**Kick-off: hydraulic surge brake actuator for heavy trailers**

Builders of equipment and flatbed trailers in the 20,000 lb class (9,070 kg gross) need a tongue coupler that also works the trailer's hydraulic brakes when the tow vehicle slows, with no wiring to the vehicle. We expect 2,000 a year. It is a mid-priced product: buyers compare prices, but a roadside failure costs us the customer.

**It must fit**
- A 2-5/16 in (58.7 mm) ball, with no more than 1 mm of play when the ball is new.
- A tongue 3 in (76.2 mm) wide, cross-drilled for two 5/8 in bolts 127 mm apart, 31.75 mm below its top. Some have two 1/2 in bolts 76.2 mm apart, 25.4 mm below the top.
- A 3/16 in brake line with a 3/8-24 inverted-flare nut, and DOT 3 fluid.

**Loads**
- 8.9 kN of tongue weight on the ball.
- 38 kN of pull, and 15 kN of push in hard braking.

**Braking**
- The trailers' brakes take 10 to 20 cm³ of fluid.
- Line pressure must never pass 90 bar, even with a blocked line.
- The coupler must not bang or shuttle in traffic.
- If the trailer breaks loose, its brakes must go on with less than 4 kN of pull from the vehicle, and stay on until somebody resets them with tools.

**Use**
- One gloved hand opens the coupler without tools, with less than 150 N. It must take a 1/4 in pin or padlock.
- Fluid and grease are topped up on the trailer.
- It lives outdoors in road salt, mud and spray.
- At most 900 mm long and 35 kg.

**Making it**
We cut, form, weld and machine metal in house, and do some presswork. Foundries, forges, moulders of rubber and plastics, spring makers, heat treaters, platers and painters are within reach, as are the usual stockists.

The designer's answer:

**What the ball does to a telescoping coupler**

The coupler has to move under push to make pressure, and carry the tongue weight while it moves. Fully out is the worst position. I put the ball 211 mm ahead of the foremost support, with 249 mm between the outer supports. Then 8.9 kN at the ball gives 8.9 × 211/249 = 7.5 kN at the rear and 16.4 kN at the front.

Greased sliding pads are the simple way to carry that. At a friction of 0.1 they resist with 2.4 kN, which on my piston is 30 bar that never reaches the brakes. Rollers on plain greased pins rub at about half their radius or less, which brings this to 1.1 kN. I take rollers.

The slide is a 76.2 × 114.3 × 4.76 mm rectangular tube in S355. At the front roller it bends with 8,900 × 211 / 50,900 mm³ = 37 MPa. Two 31.75 mm rollers above it press on a bolted 5 mm rail. Three pairs of 52.4 mm rollers run inside its rear end, two pairs under the roof and one over the floor for the opposite load. Their outer corners are chamfered to clear the tube's corner radius. Four welded pads low on the sides centre the slide with 0.9 mm a side.

In normal use the front roller bolts see the most bending, about 610 MPa with the load spread along the roller, so they are heat-treated 42CrMo4.

**The box around it**

A cast steel case this long wants walls of about 8 mm. That adds about 4.5 kg to a unit that already comes near 30 kg, and uses up nearly all of the allowance. I fold two halves from 5 mm S355 and weld them along roof and floor. Ahead of the roof, the walls stand up as ears for the front rollers, doubled by cheek plates. A folded channel, 77 mm wide inside, is welded underneath and drilled for both bolt patterns.

The stroke is 36 mm. The damper pins stand out past the slide's sides, and at full stroke they stop 1.6 mm short of the case. Slots in the slide meet the spacer tubes on the rear axles at both ends of the stroke, so the axles also carry the pull. If one 5/8 in bolt took all 38 kN, it would bend with 19,000 × 12.8 / 393 = 620 MPa; on the rearmost one the tongue weight brings that to about 660 MPa. Normally two share the pull. Two bought hydraulic dampers inside the slide, and a 0.8 mm orifice in the outlet, are there against banging and shuttling.

**Pressure, and where to put the springs**

A 31.75 mm bore has 792 mm² of area. Of the 36 mm stroke, 1 mm is free play and 2.2 mm closes the compensating port. The remaining 32.8 mm displaces 26 cm³, enough for 20 cm³ brakes.

The slide can still be pushed to its stop on a blocked line, so something must give. A relief valve would have to reseat cleanly in old brake fluid each time. A spring in line with the pushrod adds its whole length. Without guide rods the unit is 760 mm long, and springs like mine, at 143 mm, would make that 903 mm, over the limit. One thick coil could be shorter, but the case and its weight would still grow with it. So I hang the whole cylinder between two carriers on guide rods, with four springs beside it. Only the rods add length: they end 30 mm behind the outlet. They are specified for 2.4 kN of preload and 113 N/mm together. With the line blocked the cylinder backs off some 33 mm, at 6.1 kN or 77 bar.

The cylinder is grey iron, cast in one with its reservoir. The barrel wall is 5.1 mm, so the hoop stress is 7.7 × 15.9 / 5.1 = 24 MPa. The piston is aluminium, the cups EPDM for DOT 3, and the pushrod has a ball end so that it does not bend the piston in the bore.

**Breaking loose**

A second cylinder for breakaway would need its own fluid and valve. Instead a chain swings a lever through the roof, and its toe pushes the same plate as the slide does. At the latch the toe sits 64 mm below the pivot and the chain 125 mm above, so 5.9 kN on the plate needs about 3 kN of chain. That bends the lever's 24 × 10 mm section, less the pivot hole, with about 440 MPa. S355 would yield, so the lever is 42CrMo4. Two spring locks close behind it with the push plate 32.7 mm in, and have to be unbolted for the reset.

**Holding the ball**

A jaw with an adjusting nut follows wear, but only if the driver sets it properly. I use a wedge that a spring drives under the ball's rear, backed by a welded guide. The 15 kN push becomes 15/cos 42° = 20 kN on the wedge. Its 3° slope turns that into 1.0 kN trying to lift it, against 2.0 kN of friction on its back at a coefficient of 0.1. A cam handle draws it up 21.9 mm, and a spring-loaded trigger hooks over it when shut. The shell is open underneath, so a tie plate carries pull from it into the slide's floor.

**Making 2,000 a year**

That is too few for progressive dies. Flat and folded parts are laser-cut and bent with an inside radius of at least one thickness. The shell, 6 mm S355, justifies a drawing die; it has large radii and a rim trimmed along a slanted draw. The cylinder is sand cast, with draft and machining stock, then bored and honed. Clamp and bracket bases are investment cast. Rollers, guide rods and greased bolts are turned; cups, boot, rubber cover and filler cap are moulded, and the flat seal and gasket are cut from sheet. Dampers, standard fasteners, nipples, bleed screw, chain and hooks are bought. Most steel pieces are zinc plated, and the hardened ones are baked afterwards.

**Putting it together**

1. Weld case and slide with coupler, then plate both.
2. Fit clamp, draw bolt, handle and trigger.
3. Bolt on the rail; load dampers, rear rollers, tubes and pushrod block into the slide.
4. Drop the lever, riveted between its brackets, through the case's roof. Push the slide in from the front and fit the axle bolts, then the front rollers and their cover.
5. Bolt the lever's brackets down, with seal and locks.
6. Build the cylinder between its spring brackets, slide it in from the rear and fit four side bolts.
7. Fit cap, rubber cover and chain.

**Check against the brief**

- *Ball:* met in the model, 59.4 − 58.7 = 0.7 mm of play on a new ball. That leaves 0.3 mm for the drawn and welded shell, so the first shells must be gauged. There is no adjustment, so worn balls and clamps get replaced.
- *Tongue:* met, 77 mm inside, both hole patterns.
- *Brake line:* port and cone are laid out for the 3/8-24 nut; try a stock nut on the first piece. The outlet backs off with the cylinder, some 20 mm at full stroke with 10 cm³ brakes and up to 34 mm on a blocked line. A steel line fixed to the trailer would crack in time, so a brake hose with the same 3/8-24 end must join it to the outlet.
- *Tongue weight, pull, push:* not shown yet. The bolts' 610 to 660 MPa lie under the 750 MPa or so at which hardened and tempered 42CrMo4 yields, but bumps add to them, so their fatigue life has to be worked out, then tested. With the slide pushed in, the front roller runs on the rail's 70 mm wide front part with about 710 MPa of contact pressure, enough to start marking S355, so the rail must be of a harder steel. The slide's roof is notched close to the rearmost rollers and its strength there needs a sum; the rail's step and the case need a proof load too.
- *Fluid volume:* met, 26 cm³.
- *90 bar:* met in braking by calculation, 77 bar. The springs then see 970 MPa, the static limit of preset wire, so a blocked line must stay a rare event. If the trailer breaks loose with a blocked line and the chain swings the lever past its latch to its stop, the cylinder backs off 34.4 mm. With 33 mm of travel it would run out 1.4 mm early, and the chain's pull would set the pressure, so it has 37 mm. That leaves 2.6 mm for play in the bolt holes, and gives room in braking too, which uses 32.8 mm. At 34.4 mm the springs give 2.4 + 0.113 × 34.4 = 6.3 kN or 79 bar, so the limit is met there too. But they then see 1,000 MPa, a little over their own limit, and may take a set, so the new springs described below must stay within the wire's limit at this travel.
- *Banging and shuttling:* to be tested.
- *Breakaway under 4 kN:* about 3 kN before the locks' friction; to be tested. That is three times the chain's rated 100 kg, but half of the 6 kN at which it breaks; the S-hooks' eyes unbend at about 4 kN. A jerk may open them before the lever latches, which misses the need: they must outlast the chain, and their size has to be worked out. Staying on until reset with tools: the locks have to be unbolted, but whether their 2 mm catches hold the lever, with about 5 kN on them when the line is blocked, is to be calculated and tested. Unbolted under that load, they would let the lever kick back, so the bleed screw above the cylinder's outlet must be opened first, to drop the pressure.
- *Handle under 150 N, one hand:* to be tested. Pin or padlock: met, 7 mm hole.
- *Topping up:* met. Fluid goes in through the rubber cover, and five nipples grease the front and rear rollers. On a plain bolt the lower rear pair would be greased only at assembly, so all three rear axles are greased bolts.
- *Salt and spray:* to be tested. The lever's seal is only a splash flap; what passes it drains through the floor. The guide rods stand out behind the case, where salt would rust blackened steel, so they are stainless.
- *Length:* met, 789 mm, and under 800 mm with the cylinder pushed back.
- *Mass:* met, 28 to 30 kg, though heavier than I would like.
- *Price:* not costed. Making our own master cylinder and cast bases is the part to watch.

The largest compromise is brake pressure. The same springs that protect the line leave 59 bar at full stroke for brakes that take 10 cm³, and 41 bar for 20 cm³. Brakes that need 70 bar for full effort will not get it; that would take more stroke or larger springs. Nine tonnes need that effort, so this target is missed. The springs must get more preload and a lower rate: 70 bar at 20 cm³, still under 90 bar blocked. Their size has to be worked out, and will cost length and chain pull: 90 bar is 7.1 kN on the plate, which takes 7.1 × 64/125 = 3.6 kN of chain. Only 0.4 kN is then left for the locks' friction, which must be worked out too, and lever and locks are to be tested with the new springs. There is also no residual-pressure valve; we still have to ask the trailer builders whether their brakes need one.

The model that follows has neither the new springs, the stronger hooks nor the harder rail yet. All three hold up its release.

design.py (build123d, millimetres) builds the pieces and their assembly, and ends with product, the parts list, where each made piece names the folder of its shop programs. Its other words: bodies: what moves as one, the first standing still; joins: how the copies of a body hold; joints: a tree, each at 0 in the pose drawn; after: joints that move first; holds_by: the pair that keeps a setting, or hand, or load; stops: copies that meet at the end of a range; loops: pins that close a linkage; couples: gears, screws, belts and cables; followers: pushed along until they touch; springs: their two ends; order: each copy with the way it comes from, and how far; show: about six seconds of the product at work; stands: false if it is held, hung or bolted down; mounted: what a wall, door or bench holds; part_of: the larger machine; in_place: wound, tied or threaded where it sits; limbs: a latch, tab or flap that bends as part of its piece; carries: the load of its use; yearly: how many are made in a year; spec: the ratings, loads, sizes and flows of such a product; turn: leaves its place by turning. Part 1 of 2:

FILE: design.py
"""Hydraulic surge brake actuator, 20,000 lb, with a fixed 2-5/16 in ball coupler. x runs forward from the case's rear."""
from collections import namedtuple
from functools import cache
from math import acos, asin, atan2, cos, degrees, hypot, radians, sin, tan

from build123d import *

IN = 25.4
Thread = namedtuple("Thread", "d pitch")
UNF_1_4, UNC_5_16, UNC_3_8, UNF_3_8 = Thread(IN / 4, IN / 28), Thread(IN * 5 / 16, IN / 18), Thread(IN * 3 / 8, IN / 16), Thread(IN * 3 / 8, IN / 24)
UNC_1_2, UNF_1_2, UNF_5_8 = Thread(IN / 2, IN / 13), Thread(IN / 2, IN / 20), Thread(IN * 5 / 8, IN / 18)
FILLER = Thread(1.25 * IN, IN / 18)
CLEAR_5_16, CLEAR_3_8, CLEAR_5_8 = 8.8, 9.8, 16.3
PLATE, BRACKET, HEAVY = 5, 4, 10  # plate thicknesses
LOCK_WASHER, WASHER, CENTRE = 2, 1.6, 2.5  # 5/16 in washers' thicknesses; depth of a lathe centre's hole

# Case, cheeks and channel
CASE_L, CASE_Y, CASE_BOTTOM, CASE_TOP = 506, 51, 78, 210
WALL_Y, CHEEK_Y = CASE_Y - PLATE, CASE_Y + PLATE
ROOF_END, EAR_TOP = 380, 234
OVAL_X, OVAL_L, OVAL_W, COVER_DOME = 64, 92, 52, 15
CHEEK_TIP, CHEEK_FRONT, CHEEK_BOTTOM, CHEEK_TOP = 317, 501, 191, 232
STITCH_XS, STITCH_L = (342, 442), 46  # the welds under each cheek
CHANNEL_X, CHANNEL_L, TONGUE_W = 271, 210, 77  # takes a 3 in tongue
MOUNT_X = 128.5  # middle of the hole pairs, from the channel's rear
MOUNT_HOLES = [(5 * IN, 1.25 * IN, 16.7), (3 * IN, IN, 13.5)]  # spacing, depth under the tongue's top, diameter: 5/8 and 1/2 in bolts

# Slide, rollers and dampers
STROKE = 36  # all that the damper pins and the rail's front bolt leave
SLIDE_REAR, SLIDE_FRONT, SLIDE_Z = 208, 569, 141.5
SLIDE_W, SLIDE_H, SLIDE_WALL = 3 * IN, 4.5 * IN, IN * 3 / 16
SLIDE_TOP = SLIDE_Z + SLIDE_H / 2
ROLLER_D, ROLLER_W, ROLLER_CHAMFER, ROLLER_BORE = 52.4, 16.8, 4, 22.5
UPPER_Z, LOWER_Z = SLIDE_Z + 26.1, SLIDE_Z - 25  # the rollers leave 1.3 for the tube's tolerance
AXLES = [(238, UPPER_Z), (291, UPPER_Z), (264.5, LOWER_Z)]
TUBE_D, TUBE_WALL, TUBE_L = 22.2, 3, 2 * WALL_Y - 0.8
EYE_W, SPACER_D = 1.25 * IN, 28.6
ROLLER_Y = EYE_W / 2 + 0.2
PIN_X, PIN_D, PIN_L, COTTER_HOLE = 550, IN / 2, 3.375 * IN, 3.4
PIN_COTTER = SLIDE_W + 3.5
BLOCK, BLOCK_X, BLOCK_Z, BLOCK_L = IN / 2, SLIDE_REAR + 6.5, 103.5, 2 * WALL_Y - 1.5  # low enough for the lever's toe to pass
NOTCH_L, NOTCH_W, NOTCH_R = 38, 26, 5.5  # clears the lever's brackets by 3.7 a side
PAD_XS, PAD_Z, PAD_L, PAD_H, PAD_T, PAD_LEAD = (254, 476), 97.5, 36, 10, 7, 30  # guide the slide with 0.9 a side, low down, where the floors of slide and case take side loads
TIE_LAP, TIE_W, TIE_FRONT_W = 30, 46, 74  # ties the slide's floor to the coupler's flanges and the clamp's guide
SLIDE_FLOOR = SLIDE_Z - SLIDE_H / 2 + SLIDE_WALL
RAIL_REAR, RAIL_FRONT, RAIL_W, RAIL_BOLTS = 418, 555, 70, (428, 546)
RAIL_NUT_L, NUT_PLATE_L, NUT_PLATE_W = 158, 70, 24  # tapped with the walls that they back, for a diameter of thread
FRONT_D, FRONT_XS = 1.25 * IN, (450.5, 487)  # the rollers' diameter
FRONT_Z = SLIDE_TOP + PLATE + FRONT_D / 2
COVER, COVER_TOP, COVER_FRONT, COVER_Y = 2, 241, 509, WALL_Y - 0.3
FRONT_L = 2 * (COVER_Y - COVER) - 0.8
HEAD_AF, HEAD_H = IN * 15 / 16, 10
FRONT_BOLT_L, FRONT_SHANK = 5.25 * IN, 2 * CHEEK_Y  # the nut draws up on the shoulder and leaves the roller free
AXLE_L, AXLE_SHANK, AXLE_WASHER = 5 * IN, 2 * CASE_Y, 2.4  # both walls bear on the plain shank
AXLE_COTTER = AXLE_SHANK + AXLE_WASHER + 11
GREASE_D, GREASE_DEPTH, GREASE_CROSS, NIPPLE_THREAD = 5.45, 60, 3, 8

# Spring brackets
AXIS_Z = 107  # cylinder, bracket bolts and the middle between the rods
BASE_X, BASE_BOLTS = 86.5, (24, 143)
BASE_L, BASE_H, BASE_T, BASE_END, BASE_RIB, LUG = 163, 38, 8, 6, 10, 10
ROD_D, ROD_Y, ROD_DZ, ROD_END, SPIGOT_D = IN * 3 / 8, 31, 11, -40, 6
ROD_SHOULDER = BASE_X + BASE_L / 2 - BRACKET
OVERLOAD = STROKE + 1  # the lever takes 34.4 of it when it swings to its stop on a blocked line
CARRIER_X, CARRIER_L, CARRIER_Y, CYLINDER_BOLTS, CYLINDER_BOLT_Z = 79, 150, 24, 90, 40
CARRIER_BOTTOM, CARRIER_TOP, TAB_Y = 24, 64, 22.5
OVERLOAD_D, OVERLOAD_WIRE, OVERLOAD_L = 20, 4, BASE_L - BASE_END - BRACKET - LUG

# Master cylinder
BORE, BORE_BOTTOM, MOUTH, BARREL_D, BARREL_REAR = 1.25 * IN, 20, 156, 42, 8
TANK_L, TANK_Y, TANK_BOTTOM, TANK_TOP, TANK_WALL = 78, 22.5, 24, 79, 5
FILLER_X, FILLER_TOP, PISTON_X, PISTON_STROKE = 89, 83, MOUTH - 6, 37
CIRCLIP_GROOVE, CIRCLIP_SLOT, BOOT_GROOVE_X, BOOT_L = 33.5, 1.5, MOUTH - 9, 11
CUP_L, CUP_SEAT, CUP_LIPS = 6.5, 22, (-65.5, -11.5)  # the lips' places behind the piston's face
PISTON_D, PISTON_L, SPRING_SEAT = BORE - 0.1, PISTON_X - BORE_BOTTOM - PISTON_STROKE, -69
REFILL_D, REFILL_R, REFILL_HOLES = 1.5, 14.2, 6  # feed the primary cup from behind as the piston returns
CUP_WASHER, CUP_WASHER_D, CUP_WASHER_BORE = 0.25, 31.4, 26.3  # keeps the primary cup out of those holes; it passes over the spring's seat
PORTS = [(PISTON_X + CUP_LIPS[0] - 1.7, 1), (97, 3)]  # compensating and refill ports: place, diameter
PORT_TOP, PORT_LEAD, FILLER_DEPTH, FILLER_CORE, OUTLET_CORE = TANK_BOTTOM + TANK_WALL + 1, (3, 10), 15, 30.3, 11.5
PUSHROD_D, PUSHROD_TIP, FREE_PLAY = 16, BRACKET - 0.5, 1
BALL_SEAT_D, BALL_SEAT_DEPTH, STEM_D, STEM_L, NOSE_R = 16, 24, 12, 30, 7.8  # the pushrod's ball end and its seat in the piston
GASKET, CAP_D, CAP_TOP, CAP_THREAD, BAFFLE, BAFFLE_D, VENT_Y, ORIFICE = 1.5, 38, 3, 8, 1.5, 27, 7, 0.8
CONNECTOR_AF, CONNECTOR_HEX, CONNECTOR_THREAD, CONNECTOR_PORT, PORT_CORE, PASSAGE_D, PASSAGE_L = 19, 17, 12, 8, 8.5, 3, 25.5
RELIEF_D, RELIEF_L, OUTLET_GASKET = 11, 2, 1.5
SEAT_DEPTH, SEAT_GRIP, SEAT_BORE, SEAT_CONE = 15, 4, 8, 1.4  # the tube seat passes clear through the port's thread
SEAT_D = SEAT_BORE + 0.04  # a press fit
FLARE_DEPTH = 6.8  # from the port's face to the cone's foot, as SAE J512 has it for a 3/16 in tube's nut
SEAT_L = SEAT_DEPTH - FLARE_DEPTH
RETURN_D, RETURN_WIRE, RETURN_L = 25, 2, PISTON_X + SPRING_SEAT - BORE_BOTTOM
BLEED, BLEED_DEPTH = Pos(12.4, 0, 26.6) * Rot(0, -45, 0), 10  # top of the bleed screw's boss, which leans to the rear; depth of its thread

# Breakaway lever and locks
LEVER_X, LEVER_Z, LEVER_W, LEVER_SWING, LEVER_RIVET, EYE_D = 183, 181, 24, 47, 8, 9.5  # pivot and swing
SHANK_LEAN, SHANK, ARM_LEAN, ARM, FOOT_LEAN, FOOT, TOE_R = 23, 43.5, 68.5, 92.5, 46, 64.5, 5  # shank and foot
LEVER_Y, LEVER_SLEEVE = HEAVY / 2 + 0.3, 11  # the rivet clamps the brackets on a sleeve
LOCK_BOLT_DX, LOCK_BOLT_Y, LOCK_L, LOCK_W = 15, 23, 48, 32
LOCK, LOCK_R, LOCK_Y, SEAL = 2, 3, 5.6, 2
SHIM, SHIM_W, SHIM_Y = 1.5, 19, 20  # lies in the seal and carries the lock and its bolts' load
LOCK_Z = CASE_TOP + BRACKET + SHIM
CATCH_Z, CATCH_SLOPE, CATCH_W, CATCH_BEND, CATCH_L = 31, 25, 13, 35, 3.6  # holds the lever at 43.5 degrees, the push plate 32.7 mm in
ELBOW = Vector(0, SHANK).rotate(Axis.Z, SHANK_LEAN)
LEVER_EYE = ELBOW + Vector(0, ARM).rotate(Axis.Z, ARM_LEAN)
OPENING = [LEVER_X - (CASE_TOP - LEVER_Z) * tan(radians(lean)) + side * LEVER_W / 2 / cos(radians(lean))
           for side, lean in ((-1, SHANK_LEAN), (1, SHANK_LEAN - LEVER_SWING))]  # its ends stop the lever
OPENING_W = 30
WIRE, LINK_PITCH, LINK_W, HOOK_R, HOOK_WIRE = 4, 32, 16, 10.5, IN / 4
EYE_SHUT, EYE_OPEN = 302, 226  # the arcs of a hook's eyes: throats of 1 and 13

# Coupler, about the ball's centre
BALL_X, BALL_Z, BALL_R, SOCKET_R, SHELL = 698, 128, IN * 37 / 32, 29.7, 6  # takes a 2-5/16 in ball with 0.6 of play
SHELL_REAR, FLANGE_Z, FLANGE_R, ROOF_Z, ROOF_FALL = SLIDE_FRONT - BALL_X, -36, 49, 67, 15
LATCH_LEAN, DRAW_LEAN = 42, 20  # the socket wraps under the ball at the front only
LATCH = Plane.XY.rotated((0, -LATCH_LEAN, 0))  # z runs up the draw bolt
TUNNEL_R, BOLT_OFFSET, HUMP, SHOULDER = 23, -8, 109, -17
TUNNEL_FRONT, HOOK_HOLE, HOOK_HOLE_Z = BOLT_OFFSET + TUNNEL_R, 12, 76.5
GUIDE_FACE, GUIDE_START, GUIDE_L, GUIDE_T, ARCH_TOP, ARCH_R = -44, -4, 59, 12, 10, 25  # the ball enters under the arch
CLAMP_TIP, CLAMP_HEAD, CLAMP_TOP, CLAMP_W, CLAMP_BACK_W, WEDGE, FINGER_TOP = -2, 48, 58, 32, 62, 3, 78
DRAW_D, DRAW_HEAD_D, DRAW_HEAD_H, DRAW_END = 10, 13, 14, 33
CLAMP_SPRING_D, CLAMP_WIRE, CLAMP_SPRING_L = 16, 1.5, HUMP - SHELL - CLAMP_TOP
HANDLE, HANDLE_W, HANDLE_LEAN, HANDLE_PIVOT, HANDLE_TOP, HANDLE_RIVET = 3, 20, 37, 118, 15, 6
HANDLE_SLEEVE = 8  # keeps the cheeks apart at each rivet
WEB_REAR, WEB_FRONT, HEEL, HEEL_R = -24, 50, (-26.5, 4.5), 4
CAM_X, CAM_R = -18.5, 7  # this lobe lifts first, so that the heel clears the roof and lands on the hump, square to the draw bolt
CLAMP_LIFT = hypot(*HEEL) + HEEL_R + HUMP - HANDLE_PIVOT
TRIGGER_PIVOT, PADLOCK, PADLOCK_D, RING = (35.5, -1.5), (48, -21.5), 7, (12.7, -44.5)  # takes a 1/4 in pin or shackle
PRONG_X, PRONG_SEAT, TRIGGER_LIFT = 10.5, 2, 19
HOOK_RADII, HOOK_TIP = (37, 43), 27.5  # the hook is an arc about the trigger's rivet, so that no load turns it out
WEB_GAP = HANDLE_TOP - HANDLE - TRIGGER_PIVOT[1]  # from the trigger's rivet to the handle's web
TRIGGER_SPRING_D, TRIGGER_WIRE, TRIGGER_SPRING_L = 7.5, 0.8, WEB_GAP - PRONG_SEAT
HANDLE_OPEN = (270 + LATCH_LEAN - HANDLE_LEAN - degrees(atan2(HANDLE_TOP - HANDLE, WEB_REAR))
               - degrees(asin(DRAW_D / 2 / hypot(WEB_REAR, HANDLE_TOP - HANDLE))))  # until the web meets the draw bolt

UP, DOWN = (Align.CENTER, Align.CENTER, Align.MIN), (Align.CENTER, Align.CENTER, Align.MAX)
SIDES = (-1, 1)


def bent(t, radius, *corners):
    """The section of a sheet, t thick, whose middle runs through the corners."""
    with BuildSketch() as section:
        with BuildLine():
            FilletPolyline(*corners, radius=radius + t / 2)
        trace(line_width=t)
    return section.sketch


def turned(*outline):
    """A solid about z from (radius, z) points."""
    with BuildPart() as part:
        with BuildSketch(Plane.XZ):
            Polygon(*outline, align=None)
        revolve(axis=Axis.Z)
    return part.part


def drilled(d, depth, point=140):
    """The room that a drill leaves under z = 0."""
    return turned((0, 0), (d / 2, 0), (d / 2, -depth), (0, -depth - d / 2 / tan(radians(point / 2))))


def hexagon(af, height, turn=0):
    """A bolt's head or a nut's blank on z = 0, its top corners chamfered."""
    with BuildPart() as part:
        with BuildSketch():
            RegularPolygon(af / 2, 6, major_radius=False, rotation=turn)
        extrude(amount=height)
        add(turned((0, 0), (0.6 * af, 0), (0.6 * af, height - 0.1 * af * tan(radians(30))), (af / 2, height), (0, height)), mode=Mode.INTERSECT)
    return part.part


def make_tube(d, wall, length):
    """Tubes, plain washers, and coil springs at their fitted length."""
    with BuildPart() as tube:
        Cylinder(d / 2, length, align=UP)
        Hole(d / 2 - wall)
    return tube.part


def make_case_half(side):
    y, top, bottom = side * (CASE_Y - PLATE / 2), CASE_TOP - PLATE / 2, CASE_BOTTOM + PLATE / 2
    flat_top = CASE_TOP - 2 * PLATE
    with BuildPart() as half:
        with BuildSketch(Plane.YZ):
            add(bent(PLATE, PLATE, (0, top), (y, top), (y, bottom), (0, bottom)))
        extrude(amount=CASE_L)
        with Locations((ROOF_END, 0, flat_top)):
            Box(CASE_L, 2 * CASE_Y, 2 * PLATE, align=(Align.MIN, Align.CENTER, Align.MIN), mode=Mode.SUBTRACT)
        with BuildSketch(Plane.XZ.offset(-y)) as ear:  # the roof's metal stays upright here and carries the front rollers
            Polygon((ROOF_END + 6, flat_top), (CASE_L, flat_top), (CASE_L, EAR_TOP), (ROOF_END + 55, EAR_TOP), (ROOF_END + 6, CASE_TOP + 5), align=None)
            fillet(ear.vertices().group_by(Axis.Y)[-1], 16)
        extrude(amount=PLATE / 2, both=True)
        with BuildSketch(Plane.XZ):
            with Locations(*AXLES, *[(x, FRONT_Z) for x in FRONT_XS]):
                Circle(CLEAR_5_8 / 2)
            with Locations(*[(x, AXIS_Z) for x in BASE_BOLTS]):
                Circle(CLEAR_5_16 / 2)
            with Locations((ROOF_END + 3, flat_top)):  # bend relief
                SlotOverall(14, 6, rotation=90)
        extrude(amount=CASE_Y, both=True, mode=Mode.SUBTRACT)
        with BuildSketch(Plane.XY.offset(CASE_TOP)):
            with Locations((OVAL_X, 0)):
                SlotOverall(OVAL_L, OVAL_W)
            with Locations((sum(OPENING) / 2, 0)):
                RectangleRounded(OPENING[1] - OPENING[0], OPENING_W, 1)
            with Locations((LEVER_X, 0)), GridLocations(2 * LOCK_BOLT_DX, 2 * LOCK_BOLT_Y, 2, 2):
                Circle(UNC_5_16.d / 2)
        extrude(amount=-PLATE, mode=Mode.SUBTRACT)
        with BuildSketch(Plane.XY.offset(CASE_BOTTOM)):  # lets water and spilt fluid out under the cylinder
            with Locations((CHANNEL_X / 2, 0)):
                SlotOverall(CHANNEL_X - 40, OVAL_W)
        extrude(amount=PLATE, mode=Mode.SUBTRACT)
    return half.part


def make_cheek():
    r = 11
    tip = Vector(CHEEK_TIP + r, CHEEK_BOTTOM + r)
    start = tip + Vector(0, r).rotate(Axis.Z, 19)
    with BuildPart() as cheek:
        with BuildSketch(Plane.XZ):
            with BuildLine():
                FilletPolyline((FRONT_XS[0], CHEEK_TOP), (CHEEK_FRONT, CHEEK_TOP), (CHEEK_FRONT, CHEEK_BOTTOM), (tip.X, CHEEK_BOTTOM), radius=13)
                TangentArc((tip.X, CHEEK_BOTTOM), start, tangent=(-1, 0))
                TangentArc((FRONT_XS[0], CHEEK_TOP), start, tangent=(-1, 0))
            make_face()
            with Locations(*[(x, FRONT_Z) for x in FRONT_XS]):
                Circle(CLEAR_5_8 / 2, mode=Mode.SUBTRACT)
        extrude(amount=PLATE / 2, both=True)
    return cheek.part


def make_channel():
    y, top = (TONGUE_W + PLATE) / 2, CASE_BOTTOM - PLATE / 2
    with BuildPart() as channel:
        with BuildSketch(Plane.YZ):
            add(bent(PLATE, PLATE, (-y, 0), (-y, top), (y, top), (y, 0)))
        extrude(amount=CHANNEL_L)
        fillet(channel.edges().filter_by(Axis.Y).group_by(Axis.Z)[0], 12)
        with BuildSketch(Plane.XZ):
            for spacing, depth, d in MOUNT_HOLES:
                with Locations((MOUNT_X, CASE_BOTTOM - PLATE - depth)), GridLocations(spacing, 0, 2, 1):
                    Circle(d / 2)
            with Locations((19.5, 20)):  # safety chain's bolt
                Circle(13.5 / 2)
        extrude(amount=TONGUE_W, both=True, mode=Mode.SUBTRACT)
    return channel.part


SLOT_W = 27  # the slots' sides stay clear of the spacer tubes; their ends meet them at both ends of the stroke
SLOTS = [((a[0] + b[0] + STROKE) / 2 - SLIDE_REAR, a[1] - SLIDE_Z, b[0] - a[0] + STROKE + TUBE_D) for a, b in (AXLES[:2], (AXLES[2], AXLES[2]))]
PIN_HOLES, PIN_HOLE = [(PIN_X - SLIDE_REAR, z - SLIDE_Z) for z in (UPPER_Z, LOWER_Z)], 13
BLOCK_AT, BLOCK_HOLE = (BLOCK_X + BLOCK / 2 - SLIDE_REAR, BLOCK_Z - SLIDE_Z), 13


def make_slide():
    with BuildPart() as slide:
        with BuildSketch(Plane.YZ):
            RectangleRounded(SLIDE_W, SLIDE_H, 2 * SLIDE_WALL)
            offset(amount=-SLIDE_WALL, mode=Mode.SUBTRACT)
        extrude(amount=SLIDE_FRONT - SLIDE_REAR)
        with BuildSketch(Plane.XZ):
            for x, z, length in SLOTS:
                with Locations((x, z)):
                    SlotOverall(length, SLOT_W)
            with Locations(*PIN_HOLES):
                Circle(PIN_HOLE / 2)
            with Locations(BLOCK_AT):
                Rectangle(BLOCK_HOLE, BLOCK_HOLE)
        extrude(amount=SLIDE_W, both=True, mode=Mode.SUBTRACT)
        with BuildSketch(Plane.XY.offset(SLIDE_H / 2)):
            RectangleRounded(2 * NOTCH_L, NOTCH_W, NOTCH_R)
            with Locations(*[(x - SLIDE_REAR, 0) for x in RAIL_BOLTS]):
                Circle(UNC_5_16.d / 2)
        extrude(amount=-SLIDE_WALL, mode=Mode.SUBTRACT)
    return slide.part


def make_pad():
    """On the slide's side; its sloping ends lead it into the case."""
    with BuildPart() as pad:
        with BuildSketch():
            Trapezoid(PAD_L + PAD_T * tan(radians(PAD_LEAD)), PAD_T, 90 - PAD_LEAD)
        extrude(amount=PAD_H / 2, both=True)
    return pad.part


def make_tie():
    """From the slide's front end, on its floor."""
    lean = radians(LATCH_LEAN)
    front = (GUIDE_FACE - GUIDE_T - (SLIDE_FLOOR + PLATE - BALL_Z) * sin(lean)) / cos(lean) - SHELL_REAR - 0.2  # meets the guide's back
    with BuildPart() as tie:
        with BuildSketch() as outline:
            Polygon((-TIE_LAP, 0), (front, 0), (front, TIE_FRONT_W / 2), (1, TIE_FRONT_W / 2), (1, TIE_W / 2), (-TIE_LAP, TIE_W / 2), align=None)
            mirror(about=Plane.XZ)
            fillet(outline.vertices().filter_by(lambda v: abs(v.Y) > 1), 3)
        extrude(amount=PLATE)
    return tie.part


def make_rail():
    with BuildPart() as rail:
        with BuildSketch() as outline:
            Rectangle(RAIL_FRONT - RAIL_REAR, RAIL_W, align=(Align.MIN, Align.CENTER))
            Rectangle(85, 2 * WALL_Y - 1.6, align=(Align.MIN, Align.CENTER))  # centres the slide in the case
            fillet(outline.vertices(), 3)
            with Locations(*[(x - RAIL_REAR, 0) for x in RAIL_BOLTS]):
                Circle(CLEAR_5_16 / 2, mode=Mode.SUBTRACT)
        extrude(amount=PLATE)
    return rail.part

NUT_PLATE_HOLES = [(s * LOCK_BOLT_DX, LOCK_BOLT_Y - (OPENING_W + NUT_PLATE_W) / 2) for s in SIDES]
RAIL_NUT_HOLES = [(s * (RAIL_BOLTS[1] - RAIL_BOLTS[0]) / 2, 0) for s in SIDES]


def make_nut_plate(length, holes):
    with BuildPart() as plate:
        with BuildSketch():
            RectangleRounded(length, NUT_PLATE_W, 3)
            with Locations(*holes):
                Circle(UNC_5_16.d / 2, mode=Mode.SUBTRACT)
        extrude(amount=-BRACKET)
    return plate.part


def make_block():
    with BuildPart() as block:
        Box(BLOCK, BLOCK_L, BLOCK)
    return block.part


def make_roller(d, bore, length, nose):
    with BuildPart() as roller:
        add(make_tube(d, (d - bore) / 2, length))
        rims = roller.edges().filter_by(GeomType.CIRCLE).group_by(SortBy.RADIUS)[-1].sort_by(Axis.Z)
        chamfer(rims[-1], nose)
        chamfer(roller.edges().filter_by(GeomType.CIRCLE).group_by(Axis.Z)[0].sort_by(SortBy.RADIUS)[-1], 0.3)
    return roller.part


def make_rear_roller():
    return make_roller(ROLLER_D, ROLLER_BORE, ROLLER_W, ROLLER_CHAMFER)

def make_front_roller():
    return make_roller(FRONT_D, CLEAR_5_8, FRONT_L, 0.3)


TUBE_PORTS = [TUBE_L / 2 + s * (ROLLER_Y + ROLLER_W / 2) for s in SIDES]


def make_spacer_tube():
    with BuildPart() as tube:
        add(make_tube(TUBE_D, TUBE_WALL, TUBE_L))
        with Locations(*[Plane.YZ.shift_origin((0, 0, z)) for z in TUBE_PORTS]):  # grease to each roller
            Cylinder(GREASE_CROSS / 2, TUBE_D, align=UP, mode=Mode.SUBTRACT)
    return tube.part


def make_spacer():
    return make_tube(SPACER_D, TUBE_WALL, EYE_W)


def make_greased_bolt(length, shank, thread, cotter=None):
    r, tip = UNF_5_8.d / 2, thread.d / 2
    with BuildPart() as bolt:
        add(hexagon(HEAD_AF, HEAD_H))
        add(turned((0, 0), (r, 0), (r, -shank), *[(tip, -shank)] * (tip < r), (tip, 1 - length), (tip - 1, -length),
                   (CENTRE * tan(radians(30)), -length), (0, CENTRE - length)))
        with Locations((0, 0, HEAD_H)):
            Hole(UNF_1_4.d / 2, NIPPLE_THREAD)
            add(drilled(GREASE_D, GREASE_DEPTH), mode=Mode.SUBTRACT)
        with Locations(Plane.YZ.shift_origin((0, 0, HEAD_H - GREASE_DEPTH + GREASE_CROSS))):
            Cylinder(GREASE_CROSS / 2, r, align=UP, mode=Mode.SUBTRACT)
        if cotter:
            with Locations(Plane.YZ.shift_origin((0, 0, -cotter))):
                Cylinder(COTTER_HOLE / 2, 2 * r, mode=Mode.SUBTRACT)
    return bolt.part


def make_front_bolt():
    return make_greased_bolt(FRONT_BOLT_L, FRONT_SHANK, UNC_1_2)


def make_axle_bolt():
    return make_greased_bolt(AXLE_L, AXLE_SHANK, UNF_5_8, AXLE_COTTER)


def make_roller_cover():
    top, front, nose_r, tail_r, slope = COVER_TOP - COVER / 2, COVER_FRONT - COVER / 2, 19, 54, 38
    flat_rear, flat_front, skirt = FRONT_XS[0] - 16, front - nose_r, SLIDE_TOP + PLATE + 2
    with BuildPart() as cover:
        with BuildSketch(Plane.XZ):
            with BuildLine():
                tail = JernArc((flat_rear, top), (-1, 0), tail_r, slope)
                PolarLine(tail @ 1, 26, direction=tail % 1)
                FilletPolyline((flat_rear, top), (front, top), (front, skirt), radius=nose_r)
            trace(line_width=COVER)
        extrude(amount=COVER_Y, both=True)
        with Locations((front, 0, skirt)):  # passes the rail's bolt
            Box(2 * COVER, 18, 15, mode=Mode.SUBTRACT)
        with Locations(((flat_rear + flat_front) / 2, 0, top)), GridLocations(0, 2 * COVER_Y, 1, 2):
            Box(flat_front - flat_rear - 2, 4 * COVER + 4, COVER, mode=Mode.SUBTRACT)
        with BuildPart():  # the ears
            with BuildSketch(Plane.YZ.offset(flat_rear + 1)):
                y = COVER_Y - COVER / 2
                add(bent(COVER, COVER, (-y, skirt), (-y, top), (y, top), (y, skirt)))
            extrude(amount=COVER_FRONT - flat_rear)
            with BuildSketch(Plane.XZ):
                with Locations((sum(FRONT_XS) / 2, FRONT_Z)):
                    SlotCenterToCenter(FRONT_XS[1] - FRONT_XS[0], 26)
                with Locations(((flat_rear + flat_front) / 2, FRONT_Z)):
                    Rectangle(flat_front - flat_rear - 6, 30, align=(Align.CENTER, Align.MIN))
                with Locations(*[(x, FRONT_Z) for x in FRONT_XS]):
                    Circle(CLEAR_5_8 / 2 + 0.2, mode=Mode.SUBTRACT)
            extrude(amount=COVER_Y, both=True, mode=Mode.INTERSECT)
    return cover.part


def coupler_form(under):
    """The coupler's solid form, so far under its outer skin."""
    with BuildPart() as tunnel:
        with BuildSketch(LATCH):
            with Locations((BOLT_OFFSET + TUNNEL_R - under, 0)):
                SlotOverall(80 - 2 * under, 2 * (TUNNEL_R - under), align=(Align.MAX, Align.CENTER))
        extrude(amount=HUMP - under)
        fillet(tunnel.faces().filter_by(LATCH).edges(), 12 - under)
    with BuildPart() as dome:
        with BuildSketch(Plane.XZ.rotated((0, DRAW_LEAN, 0))):
            Circle(SOCKET_R + SHELL - under)
            Rectangle(2 * (SOCKET_R + SHELL - under), 80, align=(Align.CENTER, Align.MAX))
            split(bisect_by=Plane.YZ)
        revolve(axis=Axis.Z.located(Rot(0, DRAW_LEAN, 0)))
    with BuildPart() as floor:
        with Locations((SHELL_REAR - 60, 0, FLANGE_Z + SHELL - under)):
            Box(320, 240, 80, align=(Align.MIN, Align.CENTER, Align.MAX))
    with BuildPart() as form:
        with BuildSketch(Plane.XZ) as side:
            with Locations(Location((SHELL_REAR, ROOF_Z), -ROOF_FALL) * Pos(0, -under)):
                Rectangle(600, 300, align=(Align.CENTER, Align.MAX))
            with Locations(Rot(0, 0, LATCH_LEAN) * Pos(SHOULDER - under, 0)):
                Rectangle(300, 600, align=(Align.MAX, Align.CENTER), mode=Mode.INTERSECT)
            with Locations((SHELL_REAR - 60, FLANGE_Z - 60)):
                Rectangle(300, 300, align=Align.MIN, mode=Mode.INTERSECT)
            fillet(side.vertices().sort_by(Axis.X)[2], 40 - under)
        extrude(amount=SLIDE_W / 2 - under, both=True)
        rims = (form.faces().filter_by(Plane.XZ).edges()).filter_by(lambda e: e.center().X > SHELL_REAR - 59 and e.center().Z > FLANGE_Z - 59)
        fillet(rims, 18 - under)
        for body in (tunnel.part, dome.part, floor.part):
            skins = form.part.shell(), body.shell()
            add(body)
            fillet([e for e in form.edges() if e.center().X > SHELL_REAR - 50 and all(s.distance_to(e @ 0.5) < 0.001 for s in skins)], SHELL + under)
    return form.part


def make_coupler():
    with BuildPart() as shell:
        add(coupler_form(0))
        add(coupler_form(SHELL), mode=Mode.SUBTRACT)
        with BuildSketch(Plane.XY.offset(FLANGE_Z)):  # the rim is trimmed along the draw
            Circle(FLANGE_R)
            Rectangle(300, 2 * FLANGE_R, align=(Align.MAX, Align.CENTER))
        extrude(amount=2 * HUMP, dir=Vector(0, 0, 1).rotate(Axis.Y, DRAW_LEAN), mode=Mode.INTERSECT)
        split(bisect_by=Plane.YZ.offset(SHELL_REAR))
        with Locations(LATCH * Pos(BOLT_OFFSET, 0, HUMP)):
            Hole(DRAW_D / 2 + 0.25, SHELL + 1)
        with Locations(LATCH * Pos(TUNNEL_FRONT - SHELL, 0, HOOK_HOLE_Z)):  # the trigger's hook goes through here
            Cylinder(HOOK_HOLE / 2, 2 * SHELL, rotation=(0, 90, 0), mode=Mode.SUBTRACT)
    return shell.part


def make_guide():
    with BuildPart() as guide:
        with BuildSketch(Plane.YZ.offset(GUIDE_FACE)) as outline:
            with Locations((0, GUIDE_START)):
                Rectangle(SLIDE_W - 2 * SHELL - 0.4, GUIDE_L, align=(Align.CENTER, Align.MIN))
            with Locations((0, ARCH_TOP - ARCH_R)):
                Circle(ARCH_R, mode=Mode.SUBTRACT)
            fillet(outline.vertices(), 1.5)
        extrude(amount=-GUIDE_T)
    return guide.part


def make_clamp():
    """A bolt between ball and guide, too slim a wedge for the ball to drive it back even when greased. It has no adjustment."""
    back, front = GUIDE_FACE + 0.15, BOLT_OFFSET + CLAMP_W / 2
    with BuildPart() as clamp:
        with BuildSketch(Plane.XY.offset(CLAMP_TIP)) as shoe:
            Polygon((back, 0), (-20, 0), (-20, CLAMP_W / 2), (-24, CLAMP_W / 2), (back + 8, CLAMP_BACK_W / 2), (back, CLAMP_BACK_W / 2), align=None)
            mirror(about=Plane.XZ)
            fillet(shoe.vertices().filter_by_position(Axis.X, back, back + 8).filter_by(lambda v: abs(v.Y) > 1), 1.5)
        extrude(amount=CLAMP_HEAD - CLAMP_TIP)
        with Locations(Rot(0, WEDGE, 0) * Pos(SOCKET_R - BALL_R + 0.15, 0, 0)):  # the hollow lies under the ball's rear
            Cylinder(SOCKET_R, 3 * CLAMP_HEAD, mode=Mode.SUBTRACT)
        with BuildSketch(Plane.XY.offset(CLAMP_HEAD)) as head:  # runs under the tunnel's roof
            add(shoe.sketch_local)
            with Locations((BOLT_OFFSET, 0)):
                Circle(CLAMP_W / 2)
                Rectangle(CLAMP_W, CLAMP_W, align=(Align.MAX, Align.CENTER))
                Circle(8.4 / 2, mode=Mode.SUBTRACT)
        extrude(amount=CLAMP_TOP - CLAMP_HEAD)
        with BuildSketch(Plane.XZ):  # the trigger's hook lies over this finger and locks the clamp down
            Polygon((front - 6.5, CLAMP_TOP), (front - 0.6, CLAMP_TOP), (front - 0.6, FINGER_TOP - 3.5), (front - 6.5, FINGER_TOP), align=None)
        extrude(amount=4, both=True)
    return clamp.part


def make_draw_bolt():
    """About its rivet's axis."""
    r, tip, head, h = DRAW_D / 2, UNC_5_16.d / 2, DRAW_HEAD_D / 2, DRAW_HEAD_H / 2
    shoulder, end = CLAMP_TOP - HANDLE_PIVOT, DRAW_END - HANDLE_PIVOT
    with BuildPart() as bolt:
        add(turned((0, end + CENTRE), (CENTRE * tan(radians(30)), end), (tip - 1, end), (tip, end + 1), (tip, shoulder), (r, shoulder),
                   (r, 1 - h - head + r), (head, 1 - h), (head, h - 2), (head - 2, h), (0, h)))
        with Locations(Plane.XZ):
            Cylinder(HANDLE_SLEEVE / 2 + 0.1, DRAW_HEAD_D, mode=Mode.SUBTRACT)
    return bolt.part


def make_handle():
    y, top = (HANDLE_W - HANDLE) / 2, HANDLE_TOP - HANDLE / 2
    flat_top = HANDLE_TOP - 2 * HANDLE
    seat, cam, toe = [Vector(x, HUMP + 0.1 - HANDLE_PIVOT + up).rotate(Axis.Z, LATCH_LEAN - HANDLE_LEAN) for x, up in ((CAM_X, 0), (CAM_X, CAM_R), (9, 0))]  # lies on the hump when shut
    span = Vector(HEEL) - cam
    flank = span.normalized().rotate(Axis.Z, degrees(acos((CAM_R - HEEL_R) / span.length)))
    with BuildPart() as handle:
        with BuildSketch(Plane.YZ):
            add(bent(HANDLE, HANDLE, (-y, -40), (-y, top), (y, top), (y, -40)))
        extrude(amount=60, both=True)
        with BuildSketch(Plane.XZ):
            Polygon((WEB_REAR, HANDLE_TOP), (WEB_REAR, HEEL[1] + HEEL_R), (HEEL[0], HEEL[1] + HEEL_R), Vector(HEEL) + flank * HEEL_R, cam + flank * CAM_R,
                    seat, toe, (20, -8.5), (30, -14), Vector(PADLOCK) + Vector(0, -9).rotate(Axis.Z, -42), Vector(PADLOCK) + Vector(9, 0).rotate(Axis.Z, 14),
                    (WEB_FRONT, flat_top - 2), (WEB_FRONT, HANDLE_TOP), align=None)
            with Locations(HEEL):
                Circle(HEEL_R)
            with Locations(cam):
                Circle(CAM_R)
            with Locations(PADLOCK):
                Circle(9)
                Circle(PADLOCK_D / 2, mode=Mode.SUBTRACT)
            with Locations((0, 0), TRIGGER_PIVOT):
                Circle(HANDLE_RIVET / 2 + 0.1, mode=Mode.SUBTRACT)
        extrude(amount=HANDLE_W, both=True, mode=Mode.INTERSECT)
    return handle.part


def make_trigger():
    prong = (WEB_GAP - (PRONG_X + 1.25) * sin(radians(TRIGGER_LIFT))) / cos(radians(TRIGGER_LIFT))  # stops the lift on the handle's web
    with BuildPart() as trigger:
        with BuildSketch(Plane.XZ):
            Polygon((-10, WEB_GAP), (-10, 0), (-8, -5), (-6, -40), RING, (14, -30), (8.8, -25),
                    (8.8, -9), (14.5, -3), (14.5, PRONG_SEAT), (6.5, PRONG_SEAT), (5, 6), (-5, WEB_GAP), align=None)
            with BuildLine():
                CenterArc((0, 0), sum(HOOK_RADII) / 2, 270 - HOOK_TIP, HOOK_TIP + 2)
            trace(line_width=HOOK_RADII[1] - HOOK_RADII[0])
            with Locations((PRONG_X, 0)):
                Rectangle(2.5, prong, align=(Align.CENTER, Align.MIN))
            with Locations(RING):
                Circle(15)
                Circle(11.5, mode=Mode.SUBTRACT)
            Circle(HANDLE_SLEEVE / 2 + 0.15, mode=Mode.SUBTRACT)
        extrude(amount=PLATE / 2, both=True)
    return trigger.part


def make_lever():
    toe = Vector(0, -FOOT).rotate(Axis.Z, FOOT_LEAN)
    with BuildPart() as lever:
        with BuildSketch(Plane.XZ) as outline:
            SlotArc(Edge.make_line((0, 0), ELBOW), LEVER_W)
            SlotArc(Edge.make_line(ELBOW, LEVER_EYE), LEVER_W)
            with Locations(Rot(0, 0, FOOT_LEAN)):
                Polygon((-LEVER_W / 2, 0), (-2, 4 - FOOT), (0, -FOOT), (TOE_R, -FOOT), (9, 18 - FOOT), (LEVER_W / 2, 0), align=None)
            with Locations(toe):
                Circle(TOE_R)
            Circle(LEVER_SLEEVE / 2 + 0.15, mode=Mode.SUBTRACT)
            with Locations(LEVER_EYE):
                Circle(EYE_D / 2, mode=Mode.SUBTRACT)
        extrude(amount=HEAVY / 2, both=True)
    return lever.part


def make_lever_bracket():
    """On the case's top, over the lever's rivet."""
    y, drop, r = LEVER_Y + BRACKET / 2, LEVER_Z - CASE_TOP, 11
    with BuildPart() as bracket:
        with BuildSketch(Plane.YZ):
            add(bent(BRACKET, BRACKET, (y, drop - r), (y, BRACKET / 2), (LOCK_W, BRACKET / 2)))
        extrude(amount=LOCK_L / 2, both=True)
        fillet(bracket.edges().filter_by(Axis.Z).group_by(Axis.Y)[-1], 5)
        with BuildSketch(Plane.XZ):
            toe = Vector(0, -r).rotate(Axis.Z, 52) + Vector(0, drop)
            Polygon((0, BRACKET), (0, drop), toe, (LOCK_L / 2, -16), (LOCK_L / 2, BRACKET), align=None)
            mirror(about=Plane.YZ)
            with Locations((0, drop)):
                Circle(r)
                Circle(LEVER_RIVET / 2 + 0.1, mode=Mode.SUBTRACT)
        extrude(amount=LOCK_W, both=True, mode=Mode.INTERSECT)
        with Locations(*[(s * LOCK_BOLT_DX, LOCK_BOLT_Y, BRACKET) for s in SIDES]):
            Hole(CLEAR_5_16 / 2)
    return bracket.part


def make_seal():
    """A splash flap round the lever; what gets past it drains through the case's floor."""
    with BuildPart() as seal:
        with BuildSketch():
            with Locations((-2, 0)):
                RectangleRounded(82, 70, 18)
                RectangleRounded(70, HEAVY + 1, 1, mode=Mode.SUBTRACT)
            with GridLocations(0, 2 * SHIM_Y, 1, 2):
                RectangleRounded(LOCK_L + 0.2, SHIM_W + 0.2, 2, mode=Mode.SUBTRACT)
        extrude(amount=SEAL)
    return seal.part


def make_shim():
    with BuildPart() as shim:
        with BuildSketch():
            with Locations((0, SHIM_Y)):
                RectangleRounded(LOCK_L, SHIM_W, 2)
            with Locations(*[(s * LOCK_BOLT_DX, LOCK_BOLT_Y) for s in SIDES]):
                Circle(CLEAR_5_16 / 2, mode=Mode.SUBTRACT)
        extrude(amount=SHIM)
    return shim.part


def make_lock(side):
    y, rear, upright = side * (LOCK_Y + LOCK / 2), -LOCK_L / 2, LOCK_R + LOCK + 1
    root = Plane(origin=(rear, y, CATCH_Z), x_dir=(0, 1, 0), z_dir=Vector(1, 0, 0).rotate(Axis.Y, -CATCH_SLOPE))
    with BuildPart() as lock:
        with BuildSketch(Plane.YZ):
            add(bent(LOCK, LOCK_R, (y, upright), (y, LOCK / 2), (side * LOCK_W, LOCK / 2)))
        extrude(amount=LOCK_L / 2, both=True)
        fillet(lock.edges().filter_by(Axis.Z).sort_by(lambda e: side * e.center().Y)[-2:], 5)
        with Locations(*[(s * LOCK_BOLT_DX, side * LOCK_BOLT_Y, LOCK) for s in SIDES]):
            Hole(CLEAR_5_16 / 2)
        with BuildSketch(Plane.XZ.offset(-y)):
            with BuildLine():
                edge = PolarLine((rear, CATCH_Z), CATCH_W + 2, CATCH_SLOPE)
                crown = JernArc(edge @ 1, edge % 1, 20, -CATCH_SLOPE)
                nose = JernArc(crown @ 1, (1, 0), -rear - (crown @ 1).X, -90)
                Polyline(nose @ 1, (-rear, upright), (rear, upright), edge @ 0)
            make_face()
        extrude(amount=LOCK / 2, both=True)
        with BuildSketch(root):  # the catch leans in; the lever wedges it aside
            with BuildLine():
                curve = JernArc((0, 0), (0, 1), LOCK_R + LOCK / 2, side * CATCH_BEND)
                PolarLine(curve @ 1, CATCH_L, direction=curve % 1)
            trace(line_width=LOCK)
        extrude(amount=CATCH_W)
    return lock.part


def make_cylinder_cover():
    r, wall, h = OVAL_W / 2, 2.5, COVER_DOME
    with BuildSketch() as section:  # a dome, a skirt through the case's roof and a bead under it
        Polygon((0, h), (r - 7, h), (r + 2, 0), (r, 0), (r, -PLATE), (r + 1.2, -PLATE), (r - 1, -PLATE - 3), (r - wall, -PLATE - 3),
                (r - wall, 2.5), (r - 8.5, h - wall), (0, h - wall), align=None)
        fillet(section.vertices().group_by(Axis.Y)[-1].sort_by(Axis.X)[-1], 6)
        fillet(section.vertices().filter_by_position(Axis.Y, h - wall, h - wall).sort_by(Axis.X)[-1], 6 - wall)
    with BuildPart() as cover:
        with BuildSketch(Plane.YZ.offset(OVAL_L / 2 - r)) as end:
            add(section.sketch)
        revolve(axis=Axis((OVAL_L / 2 - r, 0, 0), (0, 0, -1)), revolution_arc=180)
        extrude(end.sketch, -(OVAL_L / 2 - r))
        mirror(about=Plane.XZ)
        mirror(about=Plane.YZ)
    return cover.part


ROD_SEATS, BASE_STOP = [(-1, 9.7), (1, SPIGOT_D + 0.1)], ROD_SHOULDER - LUG - OVERLOAD - BASE_X


def base_casting(side):
    """About the bracket's middle, on the cylinder's axis. The springs lie in its grooves and bear on its rear end."""
    reach = WALL_Y - TAB_Y
    with BuildPart() as base:
        with BuildSketch() as plan:
            with Locations((0, side * (WALL_Y - reach / 2))):
                Rectangle(BASE_L, reach)
            chamfer(plan.vertices().group_by(Axis.X)[-1].sort_by(lambda v: side * v.Y)[-1], 3)  # leads it into the case
        extrude(amount=BASE_H / 2, both=True)
        with Locations((-BASE_L / 2, side * (WALL_Y - BASE_T / 2), BASE_H / 2)):  # this rib stiffens it and stops the carrier's front lug
            Box(BASE_STOP + BASE_L / 2, BASE_T, BASE_RIB, align=(Align.MIN, Align.CENTER, Align.MIN))
        with BuildSketch(Plane.YZ.offset(BASE_END - BASE_L / 2)):
            Rectangle(2 * (WALL_Y - BASE_T), 2 * BASE_H)
            with Locations((side * ROD_Y, 0)), GridLocations(0, 2 * ROD_DZ, 1, 2):
                Circle(OVERLOAD_D / 2 + 1.5)
        extrude(amount=OVERLOAD_L + LUG, mode=Mode.SUBTRACT)
    return base.part


def make_base(side):
    with BuildPart() as base:
        add(base_casting(side))
        with Locations(*[Plane.XZ.shift_origin((x - BASE_X, 0, 0)) for x in BASE_BOLTS]):
            Hole(UNC_5_16.d / 2)
        for end, d in ROD_SEATS:
            with BuildSketch(Plane.YZ.offset(end * BASE_L / 2)):
                with Locations((side * ROD_Y, 0)), GridLocations(0, 2 * ROD_DZ, 1, 2):
                    Circle(d / 2)
            extrude(amount=BASE_T, both=True, mode=Mode.SUBTRACT)
    return base.part


def make_carrier():
    with BuildPart() as carrier:
        with BuildSketch(Plane.XZ):
            with Locations((0, CARRIER_BOTTOM)):
                Rectangle(CARRIER_L, CARRIER_TOP - CARRIER_BOTTOM, align=(Align.CENTER, Align.MIN))
            with Locations(*[(s * CYLINDER_BOLTS / 2, CYLINDER_BOLT_Z) for s in SIDES]):
                Circle(CLEAR_3_8 / 2, mode=Mode.SUBTRACT)
        extrude(amount=BRACKET / 2, both=True)
    return carrier.part


LUG_HOLE = 11  # its play on the rods lets the bases close in by 1.5 to enter the case, or open by as much to meet its walls

def make_lug():
    outer, heel, land, neck = WALL_Y - BASE_T - 1.5, WALL_Y - 3, CARRIER_Y - 5, BASE_H / 2 - 2
    with BuildPart() as lug:
        with BuildSketch(Plane.YZ) as outline:
            Polygon((land, -BASE_H / 2), (outer, -BASE_H / 2), (outer, neck), (heel, neck + 9), (heel, neck + 16),
                    (land + 14, CARRIER_TOP), (land, CARRIER_TOP), align=None)
            fillet(outline.vertices(), 2)
            with Locations((ROD_Y, 0)), GridLocations(0, 2 * ROD_DZ, 1, 2):
                Circle(OVERLOAD_D / 2)
                Circle(LUG_HOLE / 2, mode=Mode.SUBTRACT)
            Circle(TAB_Y, mode=Mode.SUBTRACT)  # clears barrel and boot
        extrude(amount=LUG / 2, both=True)
    return lug.part


ROD_L, ROD_HEAD_D, ROD_HEAD_H = ROD_SHOULDER - ROD_END, 9, 1.6


def make_guide_rod(riveted=True):
    """From its shoulder; the spigot is riveted over the base's front tab."""
    with BuildPart() as rod:
        Cylinder(ROD_D / 2, ROD_L, align=DOWN)
        if riveted:
            Cylinder(SPIGOT_D / 2, BRACKET, align=UP)
            with Locations((0, 0, BRACKET)):
                Cylinder(ROD_HEAD_D / 2, ROD_HEAD_H, align=UP)
        else:
            Cylinder(SPIGOT_D / 2, BRACKET + ROD_HEAD_H * (ROD_HEAD_D / SPIGOT_D) ** 2, align=UP)
    return rod.part

@cache
def cylinder_casting(stock=0):
    """The body's outside, parted at y = 0; stock lies on the faces that are machined."""
    r = BARREL_D / 2
    with BuildPart() as casting:
        with BuildSketch(Plane.XZ) as side:
            with Locations((CARRIER_X, TANK_BOTTOM)):
                RectangleRounded(TANK_L, TANK_TOP - TANK_BOTTOM, 8, align=(Align.CENTER, Align.MIN))
        extrude(amount=TANK_Y, both=True, taper=1.5)
        fillet(casting.faces().filter_by(Plane.XZ).edges(), 5)
        with BuildSketch(Plane.XZ):  # the neck between reservoir and barrel
            with Locations((CARRIER_X, r + 3)):
                RectangleRounded(CYLINDER_BOLTS + 8, 26, 4)
        extrude(amount=11, both=True, taper=1.5)
        with BuildSketch(Plane.XZ):  # lugs for the through bolts
            with Locations(*[(CARRIER_X + s * (CYLINDER_BOLTS / 2 - 2), CYLINDER_BOLT_Z) for s in SIDES]):
                SlotOverall(24, 20)
        extrude(amount=CARRIER_Y + stock, both=True, taper=1.5)
        with Locations((FILLER_X, 0, 0)):
            add(turned((0, TANK_TOP - 4), (19.5, TANK_TOP - 4), (19.5, FILLER_TOP + stock), (0, FILLER_TOP + 1.4 * stock)))
        with BuildSketch() as barrel:
            Polygon((BARREL_REAR - 1.4 * stock, 0), (BARREL_REAR - stock, 12), (BARREL_REAR + 2, 12), (BARREL_REAR + 2.5, r),
                    (BOOT_GROOVE_X - 6, r), (BOOT_GROOVE_X - 4, r - 2.5), (BOOT_GROOVE_X, r - 2.5), (BOOT_GROOVE_X + 1.5, r - 1),
                    (MOUTH + stock, r - 1), (MOUTH + 1.4 * stock, 0), align=None)
            fillet(barrel.vertices().group_by(Axis.Y)[-1].sort_by(Axis.X)[0], 5)
        revolve(axis=Axis.X)
        with Locations(BLEED):  # the bleed screw's boss
            Cylinder(6.5, 17, align=DOWN)
    return casting.part


def reservoir():
    with BuildPart() as room:
        with BuildSketch(Plane.XZ):
            with Locations((CARRIER_X, TANK_BOTTOM + TANK_WALL)):
                RectangleRounded(TANK_L - 2 * TANK_WALL - 4, TANK_TOP - TANK_BOTTOM - 2 * TANK_WALL - 2, 4, align=(Align.CENTER, Align.MIN))
        extrude(amount=TANK_Y - TANK_WALL, both=True, taper=1.5)
        fillet(room.faces().filter_by(Plane.XZ).edges(), 3)
    return room.part


def make_cylinder():
    with BuildPart() as body:
        add(cylinder_casting())
        add(reservoir(), mode=Mode.SUBTRACT)
        with BuildSketch():  # 1/2-20 outlet, honed bore and the circlip's groove
            Polygon((0, 0), (0, UNF_1_2.d / 2), (BORE_BOTTOM, UNF_1_2.d / 2), (BORE_BOTTOM, BORE / 2), (MOUTH - 1, BORE / 2), (MOUTH, BORE / 2 + tan(radians(30))), (MOUTH, 0), align=None)
            with Locations((PISTON_X, 0)):
                Rectangle(CIRCLIP_SLOT, CIRCLIP_GROOVE / 2, align=Align.MIN)
        revolve(axis=Axis.X, mode=Mode.SUBTRACT)
        with Locations((FILLER_X, 0, FILLER_TOP)):
            Hole(FILLER.d / 2, FILLER_DEPTH)
        for x, d in PORTS:
            with Locations((x, 0, PORT_TOP)):
                Hole(d / 2, PORT_TOP)
                add(drilled(*PORT_LEAD, 118), mode=Mode.SUBTRACT)
        with Locations(*[Plane.XZ.shift_origin((CARRIER_X + s * CYLINDER_BOLTS / 2, 0, CYLINDER_BOLT_Z)) for s in SIDES]):
            Hole(CLEAR_3_8 / 2)
        with Locations(BLEED):  # ends in the top of the bore, where no cup passes
            add(drilled(UNF_1_4.d, BLEED_DEPTH, 90), mode=Mode.SUBTRACT)
            Cylinder(1.25, 17, align=DOWN, mode=Mode.SUBTRACT)
    return body.part


PISTON_GROOVES = [(CUP_LIPS[0] - 0.5, CUP_LIPS[0] + CUP_L + CUP_WASHER), (CUP_LIPS[0] + CUP_L + 4, CUP_LIPS[1] - 3.5), (CUP_LIPS[1] - 0.5, CUP_LIPS[1] + CUP_L)]  # cup, waist, cup
PISTON_OUTLINE = [(8, -PISTON_L), (8, SPRING_SEAT - 3), (10, SPRING_SEAT - 3), (10, SPRING_SEAT), (13, SPRING_SEAT),
                  (13, PISTON_GROOVES[0][1]), (PISTON_D / 2, PISTON_GROOVES[0][1]), (PISTON_D / 2, 0)]


def make_piston():
    with BuildPart() as piston:
        add(turned((0, -PISTON_L), *PISTON_OUTLINE, (0, 0)))
        for z0, z1 in PISTON_GROOVES:
            with Locations((0, 0, z0)):
                add(make_tube(BORE, (BORE - CUP_SEAT) / 2, z1 - z0), mode=Mode.SUBTRACT)
        Hole(BALL_SEAT_D / 2, BALL_SEAT_DEPTH - BALL_SEAT_D / 2)
        with Locations((0, 0, BALL_SEAT_D / 2 - BALL_SEAT_DEPTH)):
            Sphere(BALL_SEAT_D / 2, mode=Mode.SUBTRACT)
        with Locations((0, 0, PISTON_GROOVES[1][0])), PolarLocations(REFILL_R, REFILL_HOLES):
            Cylinder(REFILL_D / 2, CUP_L, align=DOWN, mode=Mode.SUBTRACT)
    return piston.part


def make_cup():
    """Its lips, at z = 0, press on bore and piston."""
    r0, r1 = CUP_SEAT / 2, BORE / 2
    return turned((r0 - 0.3, 0), (r0 + 1.1, 0), (r0 + 1.9, 3.8), (r1 - 1.9, 3.8), (r1 - 1, 0), (r1 + 0.4, 0), (r1 - 0.1, CUP_L), (r0, CUP_L))


def make_piston_washer():
    return make_tube(CUP_WASHER_D, (CUP_WASHER_D - CUP_WASHER_BORE) / 2, CUP_WASHER)


PUSHROD_X = PISTON_X - BALL_SEAT_DEPTH
PUSHROD_L, NOSE_L = BLOCK_X - FREE_PLAY - BRACKET + PUSHROD_TIP - PUSHROD_X, NOSE_R * (1 - cos(asin(STEM_D / 2 / NOSE_R)))


def make_pushrod():
    """From its ball end, which swivels in the piston and so keeps bending out of the bore."""
    r, stem, shoulder = PUSHROD_D / 2, STEM_D / 2, PUSHROD_L - PUSHROD_TIP
    with BuildPart() as rod:
        with BuildSketch(Plane.XZ):
            with BuildLine():
                nose = TangentArc((0, 0), (stem, NOSE_L), tangent=(1, 0))
                Polyline(nose @ 1, (stem, STEM_L - 4), (r, STEM_L), (r, shoulder), (stem, shoulder), (stem, PUSHROD_L - 0.5), (stem - 0.5, PUSHROD_L), (0, PUSHROD_L), nose @ 0)
            make_face()
        revolve(axis=Axis.Z)
    return rod.part


def make_push_plate():
    """From its rear face. The tongue runs between the block and the slide's floor, and guides the pushrod's free end."""
    z = BLOCK_Z - BLOCK / 2 - 3.5 - BRACKET / 2 - AXIS_Z
    with BuildPart() as plate:
        with BuildSketch(Plane.XZ):
            add(bent(BRACKET, BRACKET, (BRACKET / 2, 19), (BRACKET / 2, z), (56, z)))
        extrude(amount=14, both=True)
        fillet(plate.edges().filter_by(Axis.Z).group_by(Axis.X)[-1], 12)
        with Locations(Plane.YZ):
            Hole(STEM_D / 2 + 0.1, 2 * BRACKET)
    return plate.part


BOOT_R, BOOT_WALL, BOOT_BEAD, BOOT_LIP = BARREL_D / 2 - 1.2, 1.8, BOOT_GROOVE_X - MOUTH, PUSHROD_D / 2 - 0.45
BOOT_INSIDE = [(BOOT_R - 1.8, BOOT_BEAD - 3.5), (BOOT_R - 1.8, BOOT_BEAD - 0.5), (BOOT_R, BOOT_BEAD + 1.2), (BOOT_R, 2), (BOOT_LIP + 4, BOOT_L - 3),
               (BOOT_LIP, BOOT_L - BOOT_WALL), (BOOT_LIP, BOOT_L)]


def make_boot():
    """From the cylinder's mouth; its lip wipes the pushrod."""
    with BuildPart() as boot:
        add(turned(*BOOT_INSIDE, (BOOT_LIP + 4.8, BOOT_L - 3 + BOOT_WALL), (BOOT_R + BOOT_WALL - 0.2, 3.2), (BOOT_R + BOOT_WALL, BOOT_BEAD - 3.5)))
        with Locations((15, 0, BOOT_L)):  # breather, at the bottom
            Hole(0.8, BOOT_L - 2)
    return boot.part


def make_gasket():
    return make_tube(CAP_D, (CAP_D - FILLER.d) / 2, GASKET)
